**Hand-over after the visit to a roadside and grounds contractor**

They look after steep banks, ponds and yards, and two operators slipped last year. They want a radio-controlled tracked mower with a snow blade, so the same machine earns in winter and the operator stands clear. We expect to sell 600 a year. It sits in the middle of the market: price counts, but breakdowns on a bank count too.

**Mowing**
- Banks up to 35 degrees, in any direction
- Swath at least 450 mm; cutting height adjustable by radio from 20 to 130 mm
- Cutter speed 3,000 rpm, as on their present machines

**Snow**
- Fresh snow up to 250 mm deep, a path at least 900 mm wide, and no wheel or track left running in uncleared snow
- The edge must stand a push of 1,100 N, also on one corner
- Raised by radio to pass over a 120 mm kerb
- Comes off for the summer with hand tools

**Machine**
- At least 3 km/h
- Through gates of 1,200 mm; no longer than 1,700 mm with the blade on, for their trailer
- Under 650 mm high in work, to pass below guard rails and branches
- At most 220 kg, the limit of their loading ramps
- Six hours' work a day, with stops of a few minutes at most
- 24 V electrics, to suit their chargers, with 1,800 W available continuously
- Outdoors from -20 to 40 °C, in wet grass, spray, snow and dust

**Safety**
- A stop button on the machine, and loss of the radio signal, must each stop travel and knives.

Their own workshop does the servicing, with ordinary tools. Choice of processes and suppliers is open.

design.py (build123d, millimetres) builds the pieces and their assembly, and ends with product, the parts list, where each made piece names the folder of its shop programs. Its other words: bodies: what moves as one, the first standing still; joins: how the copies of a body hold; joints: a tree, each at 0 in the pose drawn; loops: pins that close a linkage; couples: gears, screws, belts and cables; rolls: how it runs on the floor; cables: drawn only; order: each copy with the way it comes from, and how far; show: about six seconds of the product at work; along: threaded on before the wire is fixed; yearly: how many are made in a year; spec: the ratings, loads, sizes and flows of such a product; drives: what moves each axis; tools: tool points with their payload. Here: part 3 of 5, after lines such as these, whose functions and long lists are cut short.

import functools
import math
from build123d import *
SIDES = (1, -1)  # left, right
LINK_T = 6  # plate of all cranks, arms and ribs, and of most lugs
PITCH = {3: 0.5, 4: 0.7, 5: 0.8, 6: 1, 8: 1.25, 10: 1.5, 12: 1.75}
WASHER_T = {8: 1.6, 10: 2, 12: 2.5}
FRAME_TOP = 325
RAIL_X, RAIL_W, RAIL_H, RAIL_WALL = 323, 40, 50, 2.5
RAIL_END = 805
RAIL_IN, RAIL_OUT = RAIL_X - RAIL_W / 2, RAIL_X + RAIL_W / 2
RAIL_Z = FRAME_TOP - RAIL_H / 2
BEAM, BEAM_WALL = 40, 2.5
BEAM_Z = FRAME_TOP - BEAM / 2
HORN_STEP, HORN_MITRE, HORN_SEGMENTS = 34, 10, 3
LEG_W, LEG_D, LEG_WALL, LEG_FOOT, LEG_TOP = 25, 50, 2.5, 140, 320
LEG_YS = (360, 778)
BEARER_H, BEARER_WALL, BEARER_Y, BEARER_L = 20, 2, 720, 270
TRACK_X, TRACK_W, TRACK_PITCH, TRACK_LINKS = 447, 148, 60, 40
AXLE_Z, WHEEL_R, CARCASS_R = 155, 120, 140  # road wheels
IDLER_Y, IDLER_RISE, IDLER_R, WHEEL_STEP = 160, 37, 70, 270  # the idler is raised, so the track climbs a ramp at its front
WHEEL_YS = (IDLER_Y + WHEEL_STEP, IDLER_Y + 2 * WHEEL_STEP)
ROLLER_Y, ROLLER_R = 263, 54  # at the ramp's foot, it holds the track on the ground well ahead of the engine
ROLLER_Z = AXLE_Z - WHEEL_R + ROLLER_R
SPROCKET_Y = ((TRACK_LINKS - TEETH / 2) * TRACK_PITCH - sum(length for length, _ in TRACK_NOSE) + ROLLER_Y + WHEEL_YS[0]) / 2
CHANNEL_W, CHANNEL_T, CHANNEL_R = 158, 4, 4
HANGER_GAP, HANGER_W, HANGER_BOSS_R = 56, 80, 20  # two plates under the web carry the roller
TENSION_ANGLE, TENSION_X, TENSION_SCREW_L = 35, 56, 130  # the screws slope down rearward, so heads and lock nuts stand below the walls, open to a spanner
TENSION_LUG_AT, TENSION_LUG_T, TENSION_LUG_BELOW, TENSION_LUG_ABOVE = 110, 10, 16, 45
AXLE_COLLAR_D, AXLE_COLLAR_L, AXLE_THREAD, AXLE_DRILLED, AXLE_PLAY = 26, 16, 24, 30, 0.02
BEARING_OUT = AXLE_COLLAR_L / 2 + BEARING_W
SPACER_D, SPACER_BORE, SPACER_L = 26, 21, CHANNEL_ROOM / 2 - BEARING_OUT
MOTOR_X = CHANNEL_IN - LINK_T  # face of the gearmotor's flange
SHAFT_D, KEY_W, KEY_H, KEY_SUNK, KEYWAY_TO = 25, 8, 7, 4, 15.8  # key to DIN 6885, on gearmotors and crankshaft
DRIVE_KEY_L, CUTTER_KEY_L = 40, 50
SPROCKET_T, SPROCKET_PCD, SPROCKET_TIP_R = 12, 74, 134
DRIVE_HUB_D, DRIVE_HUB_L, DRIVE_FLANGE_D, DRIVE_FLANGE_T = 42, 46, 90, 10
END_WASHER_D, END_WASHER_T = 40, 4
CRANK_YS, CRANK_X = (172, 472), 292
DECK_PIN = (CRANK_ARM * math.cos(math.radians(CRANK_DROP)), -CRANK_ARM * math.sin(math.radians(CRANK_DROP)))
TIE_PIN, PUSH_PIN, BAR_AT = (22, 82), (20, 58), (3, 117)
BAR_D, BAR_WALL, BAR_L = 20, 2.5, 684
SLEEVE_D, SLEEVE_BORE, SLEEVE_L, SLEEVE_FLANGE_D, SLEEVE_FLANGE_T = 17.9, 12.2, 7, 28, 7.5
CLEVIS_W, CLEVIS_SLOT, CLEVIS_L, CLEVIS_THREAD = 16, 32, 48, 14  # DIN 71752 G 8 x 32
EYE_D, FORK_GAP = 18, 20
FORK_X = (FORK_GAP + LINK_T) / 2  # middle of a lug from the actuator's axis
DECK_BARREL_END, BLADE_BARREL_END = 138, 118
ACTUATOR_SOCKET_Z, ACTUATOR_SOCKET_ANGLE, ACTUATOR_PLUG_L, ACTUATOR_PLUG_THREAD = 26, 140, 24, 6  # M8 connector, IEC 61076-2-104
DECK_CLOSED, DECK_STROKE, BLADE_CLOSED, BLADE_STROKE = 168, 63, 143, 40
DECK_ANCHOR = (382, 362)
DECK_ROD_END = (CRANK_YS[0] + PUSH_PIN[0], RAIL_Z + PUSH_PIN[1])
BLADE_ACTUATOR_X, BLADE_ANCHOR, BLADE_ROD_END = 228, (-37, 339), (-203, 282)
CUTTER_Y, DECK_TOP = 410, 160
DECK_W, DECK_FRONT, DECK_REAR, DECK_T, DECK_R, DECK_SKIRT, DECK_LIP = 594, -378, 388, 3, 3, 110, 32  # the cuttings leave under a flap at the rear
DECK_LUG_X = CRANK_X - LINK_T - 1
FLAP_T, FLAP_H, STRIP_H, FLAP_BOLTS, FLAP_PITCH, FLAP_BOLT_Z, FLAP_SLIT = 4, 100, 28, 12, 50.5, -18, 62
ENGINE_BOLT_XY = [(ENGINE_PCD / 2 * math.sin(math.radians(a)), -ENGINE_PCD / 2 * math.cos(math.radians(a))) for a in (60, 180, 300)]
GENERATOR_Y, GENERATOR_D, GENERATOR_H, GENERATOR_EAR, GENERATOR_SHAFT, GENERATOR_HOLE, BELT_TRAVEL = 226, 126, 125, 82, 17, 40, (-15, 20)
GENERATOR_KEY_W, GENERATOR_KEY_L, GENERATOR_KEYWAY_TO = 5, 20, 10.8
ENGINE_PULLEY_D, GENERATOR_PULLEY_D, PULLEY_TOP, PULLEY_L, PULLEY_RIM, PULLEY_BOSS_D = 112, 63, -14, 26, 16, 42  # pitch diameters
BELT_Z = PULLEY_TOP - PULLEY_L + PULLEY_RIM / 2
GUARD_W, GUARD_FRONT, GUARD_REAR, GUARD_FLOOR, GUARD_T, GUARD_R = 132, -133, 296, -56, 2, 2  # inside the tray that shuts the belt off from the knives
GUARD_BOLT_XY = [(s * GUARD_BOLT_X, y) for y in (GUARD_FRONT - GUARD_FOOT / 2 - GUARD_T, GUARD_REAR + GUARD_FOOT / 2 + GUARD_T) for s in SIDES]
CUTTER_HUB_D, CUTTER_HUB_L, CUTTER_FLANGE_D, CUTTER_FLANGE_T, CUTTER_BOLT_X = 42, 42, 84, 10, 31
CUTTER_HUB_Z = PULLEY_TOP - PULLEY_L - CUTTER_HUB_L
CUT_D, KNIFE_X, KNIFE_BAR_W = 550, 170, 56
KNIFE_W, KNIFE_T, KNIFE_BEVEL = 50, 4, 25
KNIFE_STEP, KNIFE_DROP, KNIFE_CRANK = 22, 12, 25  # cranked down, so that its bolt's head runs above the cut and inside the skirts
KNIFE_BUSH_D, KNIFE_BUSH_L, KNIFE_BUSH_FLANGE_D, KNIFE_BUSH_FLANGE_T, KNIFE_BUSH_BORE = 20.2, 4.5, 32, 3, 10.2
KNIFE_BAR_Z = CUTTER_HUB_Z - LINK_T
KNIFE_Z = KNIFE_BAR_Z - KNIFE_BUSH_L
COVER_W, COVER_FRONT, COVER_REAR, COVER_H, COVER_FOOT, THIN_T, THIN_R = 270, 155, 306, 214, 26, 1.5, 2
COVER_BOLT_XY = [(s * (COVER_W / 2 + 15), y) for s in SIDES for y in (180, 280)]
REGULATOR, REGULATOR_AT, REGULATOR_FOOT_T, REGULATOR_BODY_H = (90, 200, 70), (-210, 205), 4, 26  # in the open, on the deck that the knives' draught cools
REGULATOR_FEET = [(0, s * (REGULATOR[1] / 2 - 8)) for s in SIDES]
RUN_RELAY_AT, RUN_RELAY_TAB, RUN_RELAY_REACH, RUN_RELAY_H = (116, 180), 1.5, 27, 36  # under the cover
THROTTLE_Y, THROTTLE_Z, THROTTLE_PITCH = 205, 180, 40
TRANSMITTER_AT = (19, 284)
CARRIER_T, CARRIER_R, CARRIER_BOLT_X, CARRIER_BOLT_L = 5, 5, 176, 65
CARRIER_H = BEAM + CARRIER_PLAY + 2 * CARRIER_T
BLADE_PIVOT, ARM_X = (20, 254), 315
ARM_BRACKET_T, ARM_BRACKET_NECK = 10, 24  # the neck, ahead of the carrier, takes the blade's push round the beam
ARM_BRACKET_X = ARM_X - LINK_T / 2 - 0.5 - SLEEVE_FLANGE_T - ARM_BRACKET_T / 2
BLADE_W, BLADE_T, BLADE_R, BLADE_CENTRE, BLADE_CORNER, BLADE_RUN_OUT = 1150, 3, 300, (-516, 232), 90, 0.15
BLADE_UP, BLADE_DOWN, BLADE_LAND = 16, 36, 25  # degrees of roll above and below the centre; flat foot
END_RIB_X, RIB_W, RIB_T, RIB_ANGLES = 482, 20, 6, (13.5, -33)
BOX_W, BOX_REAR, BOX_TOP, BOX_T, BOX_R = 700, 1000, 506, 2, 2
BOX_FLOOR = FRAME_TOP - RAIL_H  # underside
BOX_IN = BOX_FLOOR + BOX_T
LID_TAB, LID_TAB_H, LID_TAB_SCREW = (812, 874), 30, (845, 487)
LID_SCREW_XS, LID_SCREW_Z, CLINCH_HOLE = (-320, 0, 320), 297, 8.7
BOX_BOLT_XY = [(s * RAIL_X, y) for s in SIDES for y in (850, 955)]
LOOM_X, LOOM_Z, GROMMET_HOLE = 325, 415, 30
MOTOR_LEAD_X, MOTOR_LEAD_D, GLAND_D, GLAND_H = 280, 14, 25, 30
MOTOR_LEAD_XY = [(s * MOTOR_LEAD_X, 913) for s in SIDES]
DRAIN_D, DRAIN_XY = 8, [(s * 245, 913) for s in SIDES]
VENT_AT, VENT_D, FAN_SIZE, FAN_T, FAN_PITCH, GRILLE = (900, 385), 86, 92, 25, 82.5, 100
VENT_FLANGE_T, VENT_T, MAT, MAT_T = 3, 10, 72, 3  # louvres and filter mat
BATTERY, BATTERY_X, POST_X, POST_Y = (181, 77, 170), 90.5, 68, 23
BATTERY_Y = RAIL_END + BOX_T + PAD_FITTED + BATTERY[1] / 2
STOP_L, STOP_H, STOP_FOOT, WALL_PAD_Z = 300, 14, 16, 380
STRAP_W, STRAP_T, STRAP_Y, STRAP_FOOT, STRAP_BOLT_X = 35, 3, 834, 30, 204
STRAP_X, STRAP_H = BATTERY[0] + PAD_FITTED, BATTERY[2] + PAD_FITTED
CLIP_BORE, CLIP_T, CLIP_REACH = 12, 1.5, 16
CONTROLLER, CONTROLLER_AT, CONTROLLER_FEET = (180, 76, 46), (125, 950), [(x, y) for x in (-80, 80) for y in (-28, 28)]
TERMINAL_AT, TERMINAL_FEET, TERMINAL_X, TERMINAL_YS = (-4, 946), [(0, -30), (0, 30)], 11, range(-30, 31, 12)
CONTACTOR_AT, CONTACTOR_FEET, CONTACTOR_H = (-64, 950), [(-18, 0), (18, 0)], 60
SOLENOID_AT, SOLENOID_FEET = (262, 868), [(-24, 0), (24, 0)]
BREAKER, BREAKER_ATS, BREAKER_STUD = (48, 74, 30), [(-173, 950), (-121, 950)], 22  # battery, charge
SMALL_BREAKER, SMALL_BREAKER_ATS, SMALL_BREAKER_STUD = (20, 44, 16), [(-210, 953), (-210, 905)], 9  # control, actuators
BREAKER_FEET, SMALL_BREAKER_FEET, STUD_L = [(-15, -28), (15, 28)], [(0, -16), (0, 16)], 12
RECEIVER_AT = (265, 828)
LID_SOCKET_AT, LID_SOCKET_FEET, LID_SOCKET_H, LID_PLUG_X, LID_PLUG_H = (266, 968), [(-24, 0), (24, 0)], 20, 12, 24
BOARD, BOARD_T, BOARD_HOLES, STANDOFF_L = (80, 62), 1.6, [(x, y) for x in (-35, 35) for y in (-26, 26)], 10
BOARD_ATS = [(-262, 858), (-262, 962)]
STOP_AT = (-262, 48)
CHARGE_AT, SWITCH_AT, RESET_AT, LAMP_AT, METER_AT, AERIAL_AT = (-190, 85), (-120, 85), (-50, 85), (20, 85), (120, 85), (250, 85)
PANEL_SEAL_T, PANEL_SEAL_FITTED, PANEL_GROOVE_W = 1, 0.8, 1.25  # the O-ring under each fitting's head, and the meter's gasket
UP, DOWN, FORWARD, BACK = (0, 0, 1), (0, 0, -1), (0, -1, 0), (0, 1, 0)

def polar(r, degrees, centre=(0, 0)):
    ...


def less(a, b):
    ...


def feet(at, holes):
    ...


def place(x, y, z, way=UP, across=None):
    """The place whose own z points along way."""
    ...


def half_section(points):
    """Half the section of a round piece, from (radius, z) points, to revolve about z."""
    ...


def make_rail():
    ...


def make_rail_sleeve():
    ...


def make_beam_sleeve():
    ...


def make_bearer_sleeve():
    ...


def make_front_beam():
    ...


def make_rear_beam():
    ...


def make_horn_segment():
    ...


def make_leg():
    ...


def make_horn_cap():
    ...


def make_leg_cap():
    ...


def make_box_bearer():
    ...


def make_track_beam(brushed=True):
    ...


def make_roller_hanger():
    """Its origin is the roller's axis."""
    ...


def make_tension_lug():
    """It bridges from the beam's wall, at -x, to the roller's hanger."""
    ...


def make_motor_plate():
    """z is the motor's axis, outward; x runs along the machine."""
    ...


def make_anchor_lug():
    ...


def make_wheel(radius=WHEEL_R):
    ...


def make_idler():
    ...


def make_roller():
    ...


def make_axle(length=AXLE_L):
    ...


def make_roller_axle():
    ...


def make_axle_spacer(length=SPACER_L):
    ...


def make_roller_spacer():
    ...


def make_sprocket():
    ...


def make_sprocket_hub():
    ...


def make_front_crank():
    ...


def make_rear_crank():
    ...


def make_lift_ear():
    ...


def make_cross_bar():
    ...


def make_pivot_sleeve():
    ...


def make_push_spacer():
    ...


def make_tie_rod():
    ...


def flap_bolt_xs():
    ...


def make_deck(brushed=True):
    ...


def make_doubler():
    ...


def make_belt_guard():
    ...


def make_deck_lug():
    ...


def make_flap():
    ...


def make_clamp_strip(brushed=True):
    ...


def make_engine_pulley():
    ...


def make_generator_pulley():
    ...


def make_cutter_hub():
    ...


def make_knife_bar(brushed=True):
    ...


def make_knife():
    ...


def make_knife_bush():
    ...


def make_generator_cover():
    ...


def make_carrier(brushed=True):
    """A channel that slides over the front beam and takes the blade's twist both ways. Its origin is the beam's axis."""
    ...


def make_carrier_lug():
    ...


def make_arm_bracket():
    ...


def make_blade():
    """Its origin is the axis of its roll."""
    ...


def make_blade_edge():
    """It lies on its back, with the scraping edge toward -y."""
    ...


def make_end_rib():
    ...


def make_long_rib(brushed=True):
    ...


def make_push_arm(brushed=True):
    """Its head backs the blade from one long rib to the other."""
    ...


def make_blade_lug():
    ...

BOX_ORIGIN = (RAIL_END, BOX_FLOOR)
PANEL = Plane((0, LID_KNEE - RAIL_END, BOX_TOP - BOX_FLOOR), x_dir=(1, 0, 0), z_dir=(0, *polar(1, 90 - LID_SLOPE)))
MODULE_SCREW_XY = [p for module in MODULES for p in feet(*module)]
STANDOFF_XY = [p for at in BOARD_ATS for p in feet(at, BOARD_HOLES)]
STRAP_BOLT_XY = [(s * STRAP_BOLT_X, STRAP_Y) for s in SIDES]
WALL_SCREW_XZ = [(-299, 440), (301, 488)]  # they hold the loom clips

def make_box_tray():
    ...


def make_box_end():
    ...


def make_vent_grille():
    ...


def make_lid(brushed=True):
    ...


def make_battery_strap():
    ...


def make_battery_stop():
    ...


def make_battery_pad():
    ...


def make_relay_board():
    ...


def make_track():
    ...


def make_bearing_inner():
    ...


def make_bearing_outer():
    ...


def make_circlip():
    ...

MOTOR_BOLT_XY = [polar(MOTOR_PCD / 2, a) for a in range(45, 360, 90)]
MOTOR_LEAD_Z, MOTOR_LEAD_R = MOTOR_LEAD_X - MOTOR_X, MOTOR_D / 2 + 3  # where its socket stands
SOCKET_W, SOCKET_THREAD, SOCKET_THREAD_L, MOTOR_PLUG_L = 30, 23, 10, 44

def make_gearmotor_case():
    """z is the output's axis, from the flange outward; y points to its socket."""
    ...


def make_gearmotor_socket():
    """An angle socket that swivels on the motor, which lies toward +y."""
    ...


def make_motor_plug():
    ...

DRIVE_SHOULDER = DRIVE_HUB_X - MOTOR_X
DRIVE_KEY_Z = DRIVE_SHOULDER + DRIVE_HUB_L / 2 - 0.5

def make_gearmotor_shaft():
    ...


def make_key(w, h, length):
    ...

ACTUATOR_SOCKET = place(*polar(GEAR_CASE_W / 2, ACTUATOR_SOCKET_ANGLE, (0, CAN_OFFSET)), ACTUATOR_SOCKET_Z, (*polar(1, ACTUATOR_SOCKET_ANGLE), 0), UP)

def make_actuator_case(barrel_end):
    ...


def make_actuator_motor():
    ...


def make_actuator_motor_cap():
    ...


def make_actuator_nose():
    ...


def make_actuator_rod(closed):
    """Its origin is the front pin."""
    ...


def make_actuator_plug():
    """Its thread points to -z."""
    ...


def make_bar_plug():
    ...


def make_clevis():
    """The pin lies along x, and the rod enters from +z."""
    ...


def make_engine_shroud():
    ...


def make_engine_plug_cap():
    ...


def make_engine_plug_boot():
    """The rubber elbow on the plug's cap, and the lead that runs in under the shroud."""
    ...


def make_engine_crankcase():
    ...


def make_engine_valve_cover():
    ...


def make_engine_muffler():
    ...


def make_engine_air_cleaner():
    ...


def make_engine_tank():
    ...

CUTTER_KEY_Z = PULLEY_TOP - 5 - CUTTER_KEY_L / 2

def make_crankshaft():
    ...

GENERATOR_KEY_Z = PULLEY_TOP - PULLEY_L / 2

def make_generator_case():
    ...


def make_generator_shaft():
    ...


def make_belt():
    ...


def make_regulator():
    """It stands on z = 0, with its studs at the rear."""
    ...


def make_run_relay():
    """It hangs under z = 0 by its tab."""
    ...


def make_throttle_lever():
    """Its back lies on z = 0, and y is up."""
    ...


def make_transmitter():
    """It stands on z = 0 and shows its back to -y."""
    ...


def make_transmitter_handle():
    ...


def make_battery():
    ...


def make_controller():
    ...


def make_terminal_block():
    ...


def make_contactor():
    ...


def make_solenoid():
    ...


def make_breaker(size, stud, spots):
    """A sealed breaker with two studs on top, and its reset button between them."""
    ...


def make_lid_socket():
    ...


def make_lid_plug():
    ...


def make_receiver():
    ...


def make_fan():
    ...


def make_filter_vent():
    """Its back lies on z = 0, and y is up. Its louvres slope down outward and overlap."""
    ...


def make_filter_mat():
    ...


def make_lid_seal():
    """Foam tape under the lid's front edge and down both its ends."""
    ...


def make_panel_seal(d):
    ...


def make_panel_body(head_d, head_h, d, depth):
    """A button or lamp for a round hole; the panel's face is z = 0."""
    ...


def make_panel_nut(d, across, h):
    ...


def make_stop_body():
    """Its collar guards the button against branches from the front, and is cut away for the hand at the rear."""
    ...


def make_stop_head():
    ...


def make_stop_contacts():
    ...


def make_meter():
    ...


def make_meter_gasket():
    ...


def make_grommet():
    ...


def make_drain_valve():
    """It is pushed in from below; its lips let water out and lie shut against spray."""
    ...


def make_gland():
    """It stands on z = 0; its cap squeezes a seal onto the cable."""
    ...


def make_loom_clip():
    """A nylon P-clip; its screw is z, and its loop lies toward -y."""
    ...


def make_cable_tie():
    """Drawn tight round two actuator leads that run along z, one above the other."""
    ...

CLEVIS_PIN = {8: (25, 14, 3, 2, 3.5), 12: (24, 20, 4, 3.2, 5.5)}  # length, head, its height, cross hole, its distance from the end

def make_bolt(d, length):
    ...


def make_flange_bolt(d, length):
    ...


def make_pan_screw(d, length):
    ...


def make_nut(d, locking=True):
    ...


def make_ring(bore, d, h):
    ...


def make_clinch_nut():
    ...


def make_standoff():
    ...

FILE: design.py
def make_clevis_pin(d):
    length, head, h, hole, end = CLEVIS_PIN[d]
    with BuildPart() as pin:
        revolve(half_section([(0, -length), (0.4 * d, -length), (d / 2, d / 4 - length), (d / 2, 0), (head / 2, 0), (head / 2, h - 1), (head / 2 - 1, h), (0, h)]), Axis.Z)
        with Locations(place(0, 0, end - length, BACK)):
            Hole(hole / 2)
    return pin.part


def make_split_pin(d):
    """Half-round wire; it lies along y through a pin of diameter d on the z axis, with its legs opened."""
    wire, gap = 0.87 * CLEVIS_PIN[d][3], 0.03
    with BuildPart() as pin:
        for s in SIDES:
            with BuildSketch(Plane.XZ.offset(-d / 2 - wire / 2)) as section:
                Circle(wire / 2)
                with Locations((s * (gap - wire), 0)):
                    Rectangle(2 * wire, 2 * wire, mode=Mode.SUBTRACT)
            with BuildLine() as leg:
                FilletPolyline((s * gap, d / 2 + wire / 2), (s * gap, -d / 2 - 0.55 * wire), (s * 2.5 * wire, -d / 2 - 1.2 * wire), radius=0.7 * wire)
            sweep(section.sketch, path=leg.line)
        with Locations((0, d / 2 + 0.9 * wire, 0)):
            Torus(0.75 * wire, wire / 4)
    return pin.part


# ---------------------------------------------------------------- places; of a pair, the left one comes first

DECK = Pos(0, CUTTER_Y, DECK_TOP)
GENERATOR = DECK * Pos(0, GENERATOR_Y, 0)
BOX = Pos(0, *BOX_ORIGIN)
ROLL = Pos(0, *BLADE_CENTRE)
BEAM_AXIS = Pos(0, BEAM / 2, BEAM_Z)
CRANK_IN, CRANK_OUT = CRANK_X - LINK_T / 2, CRANK_X + LINK_T / 2
EAR_X = RAIL_X + FORK_X
FORK_OUT = FORK_GAP / 2 + LINK_T


def on_crank(k, point):
    return CRANK_YS[k] + point[0], RAIL_Z + point[1]


def across(x, *spots, way=1):
    """Places at x on both sides, for each (y, z); their own z points outward, or inward with way = -1."""
    return [place(s * x, y, z, (s * way, 0, 0), (0, s * way, 0)) for y, z in spots for s in SIDES]


def both(x, *spots):
    return [Pos(s * x, y, z) for y, z in spots for s in SIDES]


def forks(x, spot):
    return [Pos(s * (x + t * FORK_X), *spot) for s in SIDES for t in SIDES]


def along(places, z):
    return [p * Pos(0, 0, z) for p in places]


def behind(places, z):
    """The places for the nuts of bolts, z down their shanks."""
    return [p * Pos(0, 0, -z) * Rot(180, 0, 0) for p in places]


def actuators(x, anchor, end):
    return [place(s * x, *anchor, (0, *less(end, anchor)), (1, 0, 0)) for s in SIDES]


def horn_places(side):
    """The segments of a horn, and last its cap."""
    x, y, places = RAIL_OUT, BEAM / 2, []
    for k in range(HORN_SEGMENTS):
        angle = (2 * k + 1) * HORN_MITRE
        mx, my = polar(HORN_STEP / 2, angle, (x, y))
        places.append(Pos(side * mx, my, BEAM_Z) * Rot(0, 0, side * angle))
        x, y = polar(HORN_STEP, angle, (x, y))
    return places + [place(side * x, y, BEAM_Z, (*polar(1, 90 - side * (90 - 2 * HORN_SEGMENTS * HORN_MITRE)), 0), UP)]


def on_panel(at):
    return BOX * PANEL.location * Pos(*at)


def on_floor(at):
    return Pos(*at, BOX_IN)


def under_floor(spots):
    return [place(x, y, BOX_FLOOR, DOWN) for x, y in spots]


AXLE_YZ = [(IDLER_Y, AXLE_Z + IDLER_RISE), *[(y, AXLE_Z) for y in WHEEL_YS], (ROLLER_Y, ROLLER_Z)]
PIVOT_YZ = [(y, RAIL_Z) for y in CRANK_YS]
DECK_PIN_YZ = [on_crank(k, DECK_PIN) for k in (0, 1)]
TIE_PIN_YZ = [on_crank(k, TIE_PIN) for k in (0, 1)]
HORN_CAPS = [horn_places(s)[-1] for s in SIDES]
LEG_CAPS = [place(s * (RAIL_OUT + LEG_W / 2), y, LEG_TOP - LEG_W / 2, (s, 0, 1), BACK) for y in LEG_YS for s in SIDES]
WHEELS = across(TRACK_X, *AXLE_YZ)
BEARINGS = [w * Pos(0, 0, z) for w in WHEELS for z in (-BEARING_OUT, AXLE_COLLAR_L / 2)]
WALLS = [w * turn for w in WHEELS for turn in (Rot(0, 0, 0), Rot(180, 0, 0))]  # toward both walls of the beam
AXLE_SEATS = along(WALLS[:-4], CHANNEL_W / 2) + along(WALLS[-4:], HANGER_GAP / 2 + LINK_T)
HANGERS = [Pos(s * TRACK_X + t * (HANGER_GAP + LINK_T) / 2, ROLLER_Y, ROLLER_Z) for s in SIDES for t in SIDES]
TENSION_WAY = (0, *polar(1, -TENSION_ANGLE))
TENSIONERS = [place(s * TRACK_X + t * TENSION_X, *AXLE_YZ[0], TENSION_WAY, (-1, 0, 0)) for s in SIDES for t in SIDES]
TENSION_LUGS = [p * Rot(0, 90 - 90 * t, 0) for p, t in zip(along(TENSIONERS, TENSION_LUG_AT + TENSION_LUG_T / 2), 2 * SIDES)]
MOTORS = across(MOTOR_X, (SPROCKET_Y, AXLE_Z))
MOTOR_CASES = [place(s * MOTOR_X, SPROCKET_Y, AXLE_Z, (s, 0, 0), (0, 0, s)) for s in SIDES]  # sockets forward, brake levers rearward
MOTOR_SOCKETS = both(MOTOR_LEAD_X, (SPROCKET_Y - MOTOR_LEAD_R - SOCKET_W / 2, AXLE_Z))
MOTOR_PLUGS = along(MOTOR_SOCKETS, SOCKET_W / 2 + 1)
MOTOR_BOLTS = [m * Pos(x, y, LINK_T) for m in MOTORS for x, y in MOTOR_BOLT_XY]
DRIVE_HUBS = along(MOTORS, DRIVE_SHOULDER)
SPROCKET_BOLTS = [h * Pos(*polar(SPROCKET_PCD / 2, a), DRIVE_HUB_L) for h in DRIVE_HUBS for a in range(45, 360, 90)]
SPROCKET_END_BOLTS = along(DRIVE_HUBS, DRIVE_HUB_L + END_WASHER_T)
KEY_SEAT = Rot(0, 90, 0)  # lays a key on a shaft's +x side
PIVOT_BOLTS = across(RAIL_OUT + WASHER_T[12], *PIVOT_YZ)
PIVOT_GRIP = RAIL_W + SLEEVE_FLANGE_T + SLEEVE_L + 2 * WASHER_T[12]
ARM_BOLTS = across(ARM_X + LINK_T / 2 + 0.5 + WASHER_T[12], BLADE_PIVOT)
ARM_GRIP = ARM_BRACKET_T + SLEEVE_FLANGE_T + SLEEVE_L + WASHER_T[12]
DECK_PINS = across(CRANK_OUT + 0.3, *DECK_PIN_YZ)
TIE_PINS = across(CRANK_X - CLEVIS_W / 2, *TIE_PIN_YZ, way=-1)
CLEVISES = [place(s * CRANK_X, *TIE_PIN_YZ[k], way, (1, 0, 0)) for s in SIDES for k, way in enumerate((BACK, FORWARD))]
DECK_ACTUATORS = actuators(RAIL_X, DECK_ANCHOR, DECK_ROD_END)
BLADE_ACTUATORS = actuators(BLADE_ACTUATOR_X, BLADE_ANCHOR, BLADE_ROD_END)
DECK_REACH, BLADE_REACH = math.dist(DECK_ANCHOR, DECK_ROD_END), math.dist(BLADE_ANCHOR, BLADE_ROD_END)
ACTUATOR_PLUGS = [p * ACTUATOR_SOCKET for p in DECK_ACTUATORS + BLADE_ACTUATORS]
# Fork and push bolts serve as pins: the plain shank passes every lug, and the lock nuts are run up to touch the washers.
FORK_BOLTS = across(RAIL_X - FORK_OUT, DECK_ANCHOR, way=-1) + across(BLADE_ACTUATOR_X + FORK_OUT, BLADE_ANCHOR, BLADE_ROD_END)
PUSH_BOLTS = across(RAIL_X + FORK_OUT + WASHER_T[8], DECK_ROD_END)
PUSH_GRIP = RAIL_X + FORK_OUT + WASHER_T[8] - CRANK_IN
CARRIER_BOLTS = [Pos(s * CARRIER_BOLT_X, BEAM / 2, FRAME_TOP + CARRIER_T) for s in SIDES] + [place(0, -CARRIER_T, BEAM_Z, FORWARD)]
FLAPS = [DECK * Pos(0, y, FLAP_BOLT_Z) * Rot(0, 0, turn) for y, turn in ((DECK_FRONT, 0), (DECK_REAR, 180))]
FLAP_SCREWS = [flap * place(x, -FLAP_T - DECK_T, 0, FORWARD) for flap in FLAPS for x in flap_bolt_xs()]
GUARD_BOLTS = [DECK * place(x, y, -DECK_T - GUARD_T, DOWN) for x, y in GUARD_BOLT_XY]
ENGINE_BOLTS = [DECK * place(x, y, -2 * DECK_T, DOWN) for x, y in ENGINE_BOLT_XY]
GENERATOR_BOLTS = [GENERATOR * place(s * GENERATOR_EAR, 0, -DECK_T, DOWN) for s in SIDES]
GENERATOR_END = GENERATOR * place(0, 0, PULLEY_TOP - PULLEY_L, DOWN)
BAR_BOLTS = [DECK * place(s * CUTTER_BOLT_X, 0, KNIFE_BAR_Z, DOWN) for s in SIDES]
CENTRE_BOLT = DECK * place(0, 0, KNIFE_BAR_Z, DOWN)
KNIFE_PIVOTS = [DECK * Rot(0, 0, a) * Pos(KNIFE_X, 0, 0) for a in (0, 180)]

KNIFE_BOLTS = [p * place(0, 0, KNIFE_Z - KNIFE_BUSH_FLANGE_T, DOWN) for p in KNIFE_PIVOTS]
COVER_BOLTS = [DECK * Pos(x, y, THIN_T) for x, y in COVER_BOLT_XY]
REGULATOR_BOLTS = [DECK * Pos(x, y, REGULATOR_FOOT_T) for x, y in feet(REGULATOR_AT, REGULATOR_FEET)]
RELAY_BOLT = DECK * Pos(*RUN_RELAY_AT, COVER_H)
THROTTLE = DECK * place(-COVER_W / 2, THROTTLE_Y, THROTTLE_Z, (-1, 0, 0), FORWARD)
THROTTLE_SCREWS = behind([THROTTLE * Pos(s * THROTTLE_PITCH / 2, 0, 0) for s in SIDES], THIN_T)
TRANSMITTER = DECK * Pos(*TRANSMITTER_AT, COVER_H)
BOX_BOLTS = [on_floor(at) for at in BOX_BOLT_XY]
STRAP_BOLTS = along([on_floor(at) for at in STRAP_BOLT_XY], STRAP_T)
STANDOFFS = [on_floor(at) for at in STANDOFF_XY]
BOARD_SCREWS = under_floor(STANDOFF_XY) + along(STANDOFFS, STANDOFF_L + BOARD_T)
VENTS = across(BOX_W / 2, VENT_AT)
FAN_SCREWS, GRILLE_SCREWS = ([v * Pos(s * FAN_PITCH / 2, t * FAN_PITCH / 2, VENT_FLANGE_T) for s in SIDES for t in SIDES] for v in VENTS)
WALL_SCREWS = [place(x, RAIL_END, z, FORWARD, (1, 0, 0)) for x, z in WALL_SCREW_XZ]
LOOM_CLIPS = [place(x, RAIL_END + BOX_T, z, BACK, (-x, 0, 0)) for x, z in WALL_SCREW_XZ]
LID_SCREWS = across(BOX_W / 2 + THIN_T, LID_TAB_SCREW) + [place(x, BOX_REAR, LID_SCREW_Z, BACK) for x in LID_SCREW_XS]
GROMMETS = [place(s * LOOM_X, RAIL_END, LOOM_Z, FORWARD, (s, 0, 0)) for s in SIDES]
TIES = {1: [place(320, 700, 371, (-0.1, -1, -0.15), (1, -0.1, 0)), place(308, 600, 380, (-0.15, -1, 0.25), (1, -0.15, 0))],  # on the actuator leads of each side
        -1: [place(-335, y, z, (0, -1, rise), (1, 0, 0)) for y, z, rise in ((735, 399, -0.1), (637, 401, 0.08), (517, 412, 0.1))]}
LID_PLUG = on_floor(LID_SOCKET_AT) * Pos(LID_PLUG_X, 0, LID_SOCKET_H)
GLANDS = [on_floor(at) for at in MOTOR_LEAD_XY]
BATTERY_PADS = [*[place(s * BATTERY_X, RAIL_END + BOX_T, WALL_PAD_Z, BACK, (1, 0, 0)) for s in SIDES],  # on the wall, under the strap's top, inside its legs
                *[place(s * BATTERY_X, STRAP_Y, BOX_IN + STRAP_H, DOWN, (1, 0, 0)) for s in SIDES], *[place(s * STRAP_X, STRAP_Y, BOX_IN + STRAP_H / 2, (-s, 0, 0), UP) for s in SIDES]]
EDGE_SEAT = ROLL * Rot(90 - BLADE_DOWN, 0, 0) * Pos(0, 0, -BLADE_R)

if __name__ == "__main__":
    rail, rail_sleeve, horn, leg, bearer, track_beam = make_rail(), make_rail_sleeve(), make_horn_segment(), make_leg(), make_box_bearer(), make_track_beam()
    tension_lug, motor_plate, anchor_lug, wheel, axle, spacer = make_tension_lug(), make_motor_plate(), make_anchor_lug(), make_wheel(), make_axle(), make_axle_spacer()
    inner, outer, circlip, track, sprocket, drive_hub = make_bearing_inner(), make_bearing_outer(), make_circlip(), make_track(), make_sprocket(), make_sprocket_hub()
    motor, motor_shaft, drive_key = make_gearmotor_case(), make_gearmotor_shaft(), make_key(KEY_W, KEY_H, DRIVE_KEY_L)
    front_crank, rear_crank, ear, sleeve, push_spacer = make_front_crank(), make_rear_crank(), make_lift_ear(), make_pivot_sleeve(), make_push_spacer()
    tie_rod, clevis, deck_lug, knife, knife_bush = make_tie_rod(), make_clevis(), make_deck_lug(), make_knife(), make_knife_bush()
    can, can_cap, nose = make_actuator_motor(), make_actuator_motor_cap(), make_actuator_nose()
    deck_case, deck_rod, blade_case, blade_rod = make_actuator_case(DECK_BARREL_END), make_actuator_rod(DECK_CLOSED), make_actuator_case(BLADE_BARREL_END), make_actuator_rod(BLADE_CLOSED)
    carrier_lug, arm_bracket, arm, end_rib, long_rib, blade_lug = make_carrier_lug(), make_arm_bracket(), make_push_arm(), make_end_rib(), make_long_rib(), make_blade_lug()
    box_end, vent, mat, battery, board, grommet, clip = make_box_end(), make_filter_vent(), make_filter_mat(), make_battery(), make_relay_board(), make_grommet(), make_loom_clip()
    breaker, small_breaker = make_breaker(BREAKER, BREAKER_STUD, BREAKER_FEET), make_breaker(SMALL_BREAKER, SMALL_BREAKER_STUD, SMALL_BREAKER_FEET)
    roller, hanger, roller_axle, roller_spacer, flap, strip = make_roller(), make_roller_hanger(), make_roller_axle(), make_roller_spacer(), make_flap(), make_clamp_strip()
    motor_socket, motor_plug, actuator_plug, tie, drain_valve = make_gearmotor_socket(), make_motor_plug(), make_actuator_plug(), make_cable_tie(), make_drain_valve()
    idler, horn_cap, leg_cap, bar_plug = make_idler(), make_horn_cap(), make_leg_cap(), make_bar_plug()
    beam_sleeve, bearer_sleeve, gland, gland_nut = make_beam_sleeve(), make_bearer_sleeve(), make_gland(), make_panel_nut(GLAND_D, 32, 6)
    bolt, flange_bolt, pan_screw, nut, ring = map(functools.cache, (make_bolt, make_flange_bolt, make_pan_screw, make_nut, make_ring))
    pin, split_pin, clinch_nut, standoff = functools.cache(make_clevis_pin), functools.cache(make_split_pin), make_clinch_nut(), make_standoff()
    pad, button, button_nut, panel_seal = make_battery_pad(), make_panel_body(22, 2, 19, 30), make_panel_nut(19, 22, 3), functools.cache(make_panel_seal)
    washer12, washer8 = ring(13, 24, WASHER_T[12]), ring(8.4, 16, WASHER_T[8])
    assembly = Compound(children=[
        *[p * rail for p in both(RAIL_X, (0, RAIL_Z))],  # Rail
        *[p * rail_sleeve for p in across(RAIL_X, *PIVOT_YZ)],  # Rail sleeve
        BEAM_AXIS * make_front_beam(),  # Front beam-1
        *[p * beam_sleeve for p in along(CARRIER_BOLTS, -CARRIER_T - BEAM / 2)],  # Beam sleeve
        Pos(0, RAIL_END - BEAM / 2, BEAM_Z) * make_rear_beam(),  # Rear beam-1
        *[p * horn for s in SIDES for p in horn_places(s)[:-1]],  # Horn segment
        *[p * horn_cap for p in HORN_CAPS],  # Horn cap
        *[Pos(s * (RAIL_OUT + LEG_W / 2), y, LEG_FOOT) * Rot(0, 0, 90 - 90 * s) * leg for y in LEG_YS for s in SIDES],  # Leg
        *[p * leg_cap for p in LEG_CAPS],  # Leg cap
        *[p * bearer for p in both(RAIL_X, (BEARER_Y, BOX_FLOOR - BEARER_H / 2))],  # Box bearer
        *[p * bearer_sleeve for p in along(BOX_BOLTS, -BOX_T - BEARER_H / 2)],  # Bearer sleeve
        *[p * track_beam for p in both(TRACK_X, (IDLER_Y, AXLE_Z))],  # Track beam
        *[p * hanger for p in HANGERS],  # Roller hanger
        *[p * tension_lug for p in TENSION_LUGS],  # Tension lug
        *[place(s * MOTOR_X, SPROCKET_Y, AXLE_Z, (s, 0, 0), BACK) * motor_plate for s in SIDES],  # Motor plate
        *[p * anchor_lug for p in forks(RAIL_X, DECK_ANCHOR)],  # Anchor lug
        *[p * idler for p in WHEELS[:2]],  # Idler
        *[p * wheel for p in WHEELS[2:-2]],  # Wheel
        *[p * roller for p in WHEELS[-2:]],  # Roller
        *[p * inner for p in BEARINGS],  # Wheel bearing inner
        *[p * outer for p in BEARINGS],  # Wheel bearing outer
        *[p * circlip for p in along(WHEELS, BEARING_OUT + 0.05)],  # Circlip
        *[p * axle for p in WHEELS[:-2]],  # Axle
        *[p * roller_axle for p in WHEELS[-2:]],  # Roller axle
        *[p * spacer for p in along(WALLS[:-4], BEARING_OUT)],  # Axle spacer
        *[p * roller_spacer for p in along(WALLS[-4:], BEARING_OUT)],  # Roller spacer
        *[p * washer12 for p in AXLE_SEATS],  # Axle washer
        *[p * bolt(12, 25) for p in along(AXLE_SEATS, WASHER_T[12])],  # Axle bolt
        *[p * bolt(10, TENSION_SCREW_L) for p in along(TENSIONERS, SPACER_D / 2 + TENSION_SCREW_L)],  # Tension screw
        *[p * nut(10, False) for p in along(TENSIONERS, TENSION_LUG_AT + TENSION_LUG_T)],  # Tension lock nut
        *[p * motor for p in MOTOR_CASES],  # Gearmotor case
        *[p * motor_socket for p in MOTOR_SOCKETS],  # Gearmotor socket
        *[p * motor_plug for p in MOTOR_PLUGS],  # Motor plug
        *[p * motor_shaft for p in MOTORS],  # Gearmotor shaft
        *[p * flange_bolt(8, 20) for p in MOTOR_BOLTS],  # Gearmotor bolt
        *[p * Pos(SHAFT_D / 2 - KEY_SUNK, 0, DRIVE_KEY_Z) * KEY_SEAT * drive_key for p in MOTORS],  # Drive key
        *[p * drive_hub for p in DRIVE_HUBS],  # Sprocket hub
        *[p * sprocket for p in along(DRIVE_HUBS, DRIVE_HUB_L - SPROCKET_T)],  # Sprocket
        *[p * flange_bolt(8, 20) for p in SPROCKET_BOLTS],  # Sprocket bolt
        *[p * ring(10.5, END_WASHER_D, END_WASHER_T) for p in along(DRIVE_HUBS, DRIVE_HUB_L)],  # Hub washer
        *[p * flange_bolt(10, 25) for p in SPROCKET_END_BOLTS],  # Hub bolt
        *[p * track for p in both(TRACK_X, (SPROCKET_Y, AXLE_Z))],  # Track
        *[p * front_crank for p in both(CRANK_X, PIVOT_YZ[0])],  # Front crank
        *[p * ear for p in both(EAR_X, PIVOT_YZ[0])],  # Lift ear
        Pos(0, *on_crank(0, BAR_AT)) * make_cross_bar(),  # Cross bar-1
        *[p * bar_plug for p in across(BAR_L / 2, on_crank(0, BAR_AT))],  # Bar plug
        *[p * rear_crank for p in both(CRANK_X, PIVOT_YZ[1])],  # Rear crank
        *[p * sleeve for p in across(RAIL_IN, *PIVOT_YZ, way=-1) + across(ARM_BRACKET_X + ARM_BRACKET_T / 2, BLADE_PIVOT)],  # Pivot sleeve
        *[p * bolt(12, 80) for p in PIVOT_BOLTS],  # Pivot bolt
        *[p * washer12 for p in along(PIVOT_BOLTS + ARM_BOLTS, -WASHER_T[12]) + along(PIVOT_BOLTS, -PIVOT_GRIP)],  # Pivot washer
        *[p * nut(12) for p in behind(PIVOT_BOLTS, PIVOT_GRIP) + behind(ARM_BOLTS, ARM_GRIP)],  # Pivot nut
        *[p * bolt(12, 45) for p in ARM_BOLTS],  # Arm bolt
        *[p * pin(12) for p in DECK_PINS],  # Deck pin
        *[p * washer12 for p in behind(DECK_PINS, 2 * LINK_T + 1.8)],  # Deck pin washer
        *[p * split_pin(12) for p in along(DECK_PINS, CLEVIS_PIN[12][4] - CLEVIS_PIN[12][0])],  # Deck split pin
        *[p * tie_rod for p in along(CLEVISES[::2], CLEVIS_L - CLEVIS_THREAD)],  # Tie rod
        *[p * clevis for p in CLEVISES],  # Clevis
        *[p * nut(8, False) for p in along(CLEVISES, CLEVIS_L)],  # Jam nut
        *[p * pin(8) for p in TIE_PINS],  # Tie pin
        *[p * washer8 for p in behind(TIE_PINS, CLEVIS_W + 2.4)],  # Tie pin washer
        *[p * split_pin(8) for p in along(TIE_PINS, CLEVIS_PIN[8][4] - CLEVIS_PIN[8][0])],  # Tie split pin
        *[p * deck_case for p in DECK_ACTUATORS],  # Deck actuator case
        *[p * can for p in DECK_ACTUATORS],  # Deck actuator motor
        *[p * can_cap for p in DECK_ACTUATORS],  # Deck actuator cap
        *[p * nose for p in along(DECK_ACTUATORS, DECK_BARREL_END)],  # Deck actuator nose
        *[p * deck_rod for p in along(DECK_ACTUATORS, DECK_REACH)],  # Deck actuator rod
        *[p * blade_case for p in BLADE_ACTUATORS],  # Blade actuator case
        *[p * can for p in BLADE_ACTUATORS],  # Blade actuator motor
        *[p * can_cap for p in BLADE_ACTUATORS],  # Blade actuator cap
        *[p * nose for p in along(BLADE_ACTUATORS, BLADE_BARREL_END)],  # Blade actuator nose
        *[p * blade_rod for p in along(BLADE_ACTUATORS, BLADE_REACH)],  # Blade actuator rod
        *[p * actuator_plug for p in ACTUATOR_PLUGS],  # Actuator plug
        *[p * bolt(8, 55) for p in FORK_BOLTS],  # Fork bolt
        *[p * washer8 for p in behind(FORK_BOLTS, 2 * FORK_OUT)],  # Fork washer
        *[p * nut(8) for p in behind(FORK_BOLTS, 2 * FORK_OUT + WASHER_T[8])],  # Fork nut
        *[p * bolt(8, 75) for p in PUSH_BOLTS],  # Push bolt
        *[p * push_spacer for p in across(CRANK_OUT, DECK_ROD_END)],  # Push spacer
        *[p * washer8 for p in along(PUSH_BOLTS, -WASHER_T[8]) + behind(PUSH_BOLTS, PUSH_GRIP)],  # Push washer
        *[p * nut(8) for p in behind(PUSH_BOLTS, PUSH_GRIP + WASHER_T[8])],  # Push nut
        DECK * make_deck(),  # Deck-1
        DECK * Pos(0, 0, -2 * DECK_T) * make_doubler(),  # Doubler-1
        *[p * deck_lug for p in both(DECK_LUG_X, *DECK_PIN_YZ)],  # Deck lug
        *[p * flap for p in FLAPS],  # Flap
        *[p * Pos(0, -FLAP_T, 0) * strip for p in FLAPS],  # Clamp strip
        *[p * flange_bolt(6, 20) for p in FLAP_SCREWS],  # Flap bolt
        *[p * nut(6) for p in behind(FLAP_SCREWS, FLAP_T + 2 * DECK_T)],  # Flap nut
        DECK * make_engine_crankcase(),  # Engine crankcase-1
        DECK * make_engine_shroud(),  # Engine shroud-1
        DECK * make_engine_valve_cover(),  # Engine valve cover-1
        DECK * make_engine_plug_cap(),  # Engine plug cap-1
        DECK * make_engine_plug_boot(),  # Engine plug boot-1
        DECK * make_engine_muffler(),  # Engine muffler-1
        DECK * make_engine_air_cleaner(),  # Engine air cleaner-1
        DECK * make_engine_tank(),  # Engine tank-1
        DECK * make_crankshaft(),  # Engine crankshaft-1
        *[p * flange_bolt(8, 20) for p in ENGINE_BOLTS + GENERATOR_BOLTS],  # Mounting bolt
        GENERATOR * make_generator_case(),  # Generator case-1
        GENERATOR * make_generator_shaft(),  # Generator shaft-1
        GENERATOR * Pos(GENERATOR_SHAFT / 2 - 3, 0, GENERATOR_KEY_Z) * KEY_SEAT * make_key(GENERATOR_KEY_W, GENERATOR_KEY_W, GENERATOR_KEY_L),  # Generator key-1
        GENERATOR * Pos(0, 0, PULLEY_TOP - PULLEY_L) * make_generator_pulley(),  # Generator pulley-1
        GENERATOR_END * ring(8.4, 28, END_WASHER_T),  # Generator washer-1
        GENERATOR_END * Pos(0, 0, END_WASHER_T) * flange_bolt(8, 20),  # Generator end bolt-1
        DECK * Pos(SHAFT_D / 2 - KEY_SUNK, 0, CUTTER_KEY_Z) * KEY_SEAT * make_key(KEY_W, KEY_H, CUTTER_KEY_L),  # Cutter key-1
        DECK * Pos(0, 0, PULLEY_TOP - PULLEY_L) * make_engine_pulley(),  # Engine pulley-1
        DECK * Pos(0, 0, BELT_Z) * make_belt(),  # V-belt-1
        DECK * make_belt_guard(),  # Belt guard-1
        *[p * flange_bolt(6, 12) for p in GUARD_BOLTS],  # Guard bolt
        *[p * clinch_nut for p in behind(GUARD_BOLTS, GUARD_T + DECK_T)],  # Guard nut
        DECK * Pos(0, 0, CUTTER_HUB_Z) * make_cutter_hub(),  # Cutter hub-1
        DECK * Pos(0, 0, KNIFE_BAR_Z) * make_knife_bar(),  # Knife bar-1
        *[p * flange_bolt(8, 20) for p in BAR_BOLTS],  # Knife bar bolt
        CENTRE_BOLT * flange_bolt(10, 35),  # Centre bolt-1
        *[p * Pos(0, 0, KNIFE_Z + (KNIFE_BUSH_L - KNIFE_T) / 2 - KNIFE_DROP) * knife for p in KNIFE_PIVOTS],  # Knife
        *[p * Pos(0, 0, KNIFE_Z - KNIFE_BUSH_FLANGE_T) * knife_bush for p in KNIFE_PIVOTS],  # Knife bush
        *[p * bolt(10, 30) for p in KNIFE_BOLTS],  # Knife bolt
        *[p * Pos(0, 0, CUTTER_HUB_Z) * nut(10) for p in KNIFE_PIVOTS],  # Knife nut
        DECK * make_generator_cover(),  # Generator cover-1
        *[p * flange_bolt(6, 16) for p in COVER_BOLTS + STRAP_BOLTS],  # Foot bolt
        *[p * nut(6) for p in behind(COVER_BOLTS, THIN_T + DECK_T) + behind(STRAP_BOLTS, STRAP_T + BOX_T)],  # Foot nut
        DECK * Pos(*REGULATOR_AT) * make_regulator(),  # Regulator-1
        *[p * flange_bolt(6, 16) for p in REGULATOR_BOLTS],  # Regulator bolt
        *[p * nut(6) for p in behind(REGULATOR_BOLTS, REGULATOR_FOOT_T + DECK_T)],  # Regulator nut
        RELAY_BOLT * Pos(0, 0, -THIN_T) * make_run_relay(),  # Run relay-1
        RELAY_BOLT * flange_bolt(6, 12),  # Relay bolt-1
        behind([RELAY_BOLT], THIN_T + RUN_RELAY_TAB)[0] * nut(6),  # Relay nut-1
        THROTTLE * make_throttle_lever(),  # Throttle lever-1
        *[p * pan_screw(4, 10) for p in THROTTLE_SCREWS],  # Throttle screw
        TRANSMITTER * make_transmitter(),  # Transmitter-1
        TRANSMITTER * make_transmitter_handle(),  # Transmitter handle-1
        BEAM_AXIS * make_carrier(),  # Carrier-1
        *[p * carrier_lug for p in forks(BLADE_ACTUATOR_X, BLADE_ANCHOR)],  # Carrier lug
        *[p * arm_bracket for p in both(ARM_BRACKET_X, BLADE_PIVOT)],  # Arm bracket
        *[p * flange_bolt(8, CARRIER_BOLT_L) for p in CARRIER_BOLTS],  # Carrier bolt
        *[p * nut(8) for p in behind(CARRIER_BOLTS[:2], CARRIER_H) + behind(CARRIER_BOLTS[2:], BEAM + CARRIER_T)],  # Carrier nut
        ROLL * make_blade(),  # Blade-1
        EDGE_SEAT * make_blade_edge(),  # Blade edge-1
        *[p * end_rib for p in both(END_RIB_X, BLADE_CENTRE)],  # End rib
        *[ROLL * Rot(a, 0, 0) * Pos(0, BLADE_R + BLADE_T, 0) * long_rib for a in RIB_ANGLES],  # Long rib
        *[p * arm for p in both(ARM_X, BLADE_PIVOT)],  # Push arm
        *[p * blade_lug for p in forks(BLADE_ACTUATOR_X, BLADE_ROD_END)],  # Blade lug
        BOX * make_box_tray(),  # Box tray-1
        *[p * box_end for p in both(BOX_W / 2 - BOX_T / 2, BOX_ORIGIN)],  # Box end
        BOX * make_lid(),  # Lid-1
        BOX * make_lid_seal(),  # Lid seal-1
        *[p * clinch_nut for p in behind(LID_SCREWS, THIN_T + BOX_T)],  # Lid nut
        *[p * flange_bolt(6, 12) for p in LID_SCREWS],  # Lid screw
        *[p * flange_bolt(8, 35) for p in BOX_BOLTS],  # Box bolt
        *[p * nut(8) for p in behind(BOX_BOLTS, BOX_T + BEARER_H)],  # Box nut
        *[p * vent for p in VENTS],  # Filter vent
        *[p * mat for p in VENTS],  # Filter vent mat
        behind(VENTS, BOX_T + FAN_T)[0] * make_vent_grille(),  # Vent grille-1
        VENTS[0] * Pos(0, 0, -BOX_T - FAN_T) * make_fan(),  # Fan-1
        *[p * pan_screw(4, 40) for p in FAN_SCREWS],  # Fan screw
        *[p * nut(4) for p in behind(FAN_SCREWS, VENT_FLANGE_T + BOX_T + FAN_T + THIN_T)],  # Fan nut
        *[p * pan_screw(4, 12) for p in GRILLE_SCREWS + WALL_SCREWS],  # Small screw
        *[p * nut(4) for p in behind(GRILLE_SCREWS, VENT_FLANGE_T + BOX_T) + behind(WALL_SCREWS, BOX_T + 2 * CLIP_T)],  # Small nut
        *[p * clip for p in LOOM_CLIPS],  # Loom clip
        *[p * grommet for p in GROMMETS],  # Grommet
        *[p * tie for s in SIDES for p in TIES[s]],  # Cable tie
        *[p * drain_valve for p in under_floor(DRAIN_XY)],  # Drain valve
        *[p * gland for p in GLANDS],  # Cable gland
        *[p * gland_nut for p in along(GLANDS, THIN_T - BOX_T)],  # Cable gland nut
        *[on_floor((s * BATTERY_X, BATTERY_Y)) * battery for s in SIDES],  # Battery
        on_floor((0, BATTERY_Y + BATTERY[1] / 2)) * make_battery_stop(),  # Battery stop-1
        *[p * pad for p in BATTERY_PADS],  # Battery pad
        on_floor((0, STRAP_Y)) * make_battery_strap(),  # Battery strap-1
        on_floor(CONTROLLER_AT) * make_controller(),  # Motor controller-1
        on_floor(TERMINAL_AT) * make_terminal_block(),  # Terminal block-1
        on_floor(CONTACTOR_AT) * make_contactor(),  # Contactor-1
        on_floor(SOLENOID_AT) * make_solenoid(),  # Starter solenoid-1
        *[p * pan_screw(4, 10) for p in under_floor(MODULE_SCREW_XY)],  # Module screw
        on_floor(BREAKER_ATS[0]) * breaker,  # Breaker-1
        on_floor(BREAKER_ATS[1]) * breaker,  # Charge breaker-1
        on_floor(SMALL_BREAKER_ATS[0]) * small_breaker,  # Control breaker-1
        on_floor(SMALL_BREAKER_ATS[1]) * small_breaker,  # Actuator breaker-1
        on_floor(LID_SOCKET_AT) * make_lid_socket(),  # Lid socket-1
        LID_PLUG * make_lid_plug(),  # Lid plug-1
        on_floor(RECEIVER_AT) * make_receiver(),  # Receiver-1
        *[p * standoff for p in STANDOFFS],  # Standoff
        *[on_floor(at) * Pos(0, 0, STANDOFF_L) * board for at in BOARD_ATS],  # Relay board
        *[p * pan_screw(3, 6) for p in BOARD_SCREWS],  # Board screw
        on_panel(STOP_AT) * make_stop_body(),  # Emergency stop button body-1
        on_panel(STOP_AT) * make_stop_head(),  # Emergency stop button head-1
        on_panel(STOP_AT) * make_panel_nut(22, 26, 6),  # Emergency stop button nut-1
        on_panel(STOP_AT) * make_stop_contacts(),  # Emergency stop button contacts-1
        on_panel(CHARGE_AT) * make_panel_body(28, 6, 22, 24),  # Charging socket-1
        on_panel(CHARGE_AT) * make_panel_nut(22, 26, 3),  # Charging socket nut-1
        on_panel(SWITCH_AT) * button,  # Main switch-1
        on_panel(SWITCH_AT) * button_nut,  # Main switch nut-1
        on_panel(RESET_AT) * button,  # Overvoltage reset button-1

        on_panel(RESET_AT) * button_nut,  # Overvoltage reset nut-1
        on_panel(LAMP_AT) * make_panel_body(19, 2, 16, 26),  # Fault lamp-1
        on_panel(LAMP_AT) * make_panel_nut(16, 19, 2.5),  # Fault lamp nut-1
        on_panel(AERIAL_AT) * make_panel_body(36, 12, 16, 16),  # Aerial-1
        on_panel(AERIAL_AT) * make_panel_nut(16, 19, 2.5),  # Aerial nut-1
        on_panel(METER_AT) * make_meter(),  # Battery meter-1
        on_panel(METER_AT) * make_meter_gasket(),  # Battery meter gasket-1
        on_panel(STOP_AT) * panel_seal(22),  # Emergency stop button seal-1
        on_panel(CHARGE_AT) * panel_seal(22),  # Charging socket seal-1
        on_panel(SWITCH_AT) * panel_seal(19),  # Main switch seal-1
        on_panel(RESET_AT) * panel_seal(19),  # Overvoltage reset button seal-1
        on_panel(LAMP_AT) * panel_seal(16),  # Fault lamp seal-1
        on_panel(AERIAL_AT) * panel_seal(16),  # Aerial seal-1
    ])

# ---------------------------------------------------------------- product

BLACK, ZINC, GOLD = "black paint", "zinc steel", "yellow zinc steel"
S235 = "mild steel S235"


def copies(name, count, first=1):
    return [f"{name}-{k}" for k in range(first, first + count)]


def thread(d, start, end, male=False, pitch=None):
    return {"male": male, "d": d, "pitch": pitch or PITCH[d], "from": list(start), "to": list(end)}


def made(name, material=S235, finish=BLACK, **more):
    return {name: {"folder": name.lower().replace(" ", "_"), "material": material, "finish": finish, **more}}


def unit(sold_as, *parts):
    """The pieces of one bought unit: name, material, finish, grams and threads."""
    return {name: {"bought": sold_as, "material": material, "finish": finish, "grams": grams, **({"threads": threads} if threads else {})} for name, material, finish, grams, *threads in parts}


def standard(sold_as, *names, finish=ZINC):
    return {name: {"bought": sold_as, "finish": finish} for name in names}


def flange_bolts(d, length, *names, finish=ZINC):
    grams = round(d * d * (length + 2.3 * d) * 0.0062, 1)
    return unit(f"hex flange bolt M{d} x {length}, class 8.8, zinc plated, DIN 6921, thread lock", *[(n, "steel", finish, grams, thread(d, (0, 0, 0), (0, 0, -length), True)) for n in names])


def pivot_bolts(d, length, name):
    return unit(f"hexagon bolt DIN 931 M{d} x {length}, class 8.8, plain shank", (name, "steel", ZINC, round(d * d * (length + 2 * d) * 0.0062), thread(d, (0, 0, 2 * d + 6 - length), (0, 0, -length), True)))


ACTUATOR_RATING = {"Deck": (1000, 8, 2500), "Blade": (2000, 4, 4000)}  # N, mm/s, N at rest: one 50 W motor, with twice the reduction for the blade


def actuator(kind, stroke):
    name, (newtons, speed, holds) = f"{kind} actuator", ACTUATOR_RATING[kind]
    socket = thread(8, *[[round(v, 2) for v in (ACTUATOR_SOCKET * Pos(0, 0, z)).position] for z in (0, -ACTUATOR_PLUG_THREAD)], pitch=1)
    return unit(f"electric linear actuator 24 V, {newtons} N, {speed} mm/s, stroke {stroke}, self-locking, holds {holds} N at rest, with limit switches and keyed socket",
                (f"{name} case", "aluminium", "aluminium", 380, socket), (f"{name} motor", "steel", "#5b6478 paint", 260), (f"{name} cap", "zinc", "aluminium", 20),
                (f"{name} nose", "PA6", "dark grey plastic", 8), (f"{name} rod", "aluminium", "aluminium", 120))


def panel_unit(sold_as, name, nut, d, finish):
    return unit(f"{sold_as}, O-ring {d} x {PANEL_SEAL_T}", (name, "stainless steel 304", finish, 25, thread(d, (0, 0, 0), (0, 0, -16), True, 1)), (f"{name} seal", "rubber", "black rubber", 0.06),
                (nut, "brass", "nickel", round(d * d / 110, 1), thread(d, (0, 0, -THIN_T), (0, 0, -THIN_T - 2.5), False, 1)))


def foot_threads(spots):
    return [thread(4, (x, y, 0), (x, y, 10)) for x, y in spots]


PIECES = {}
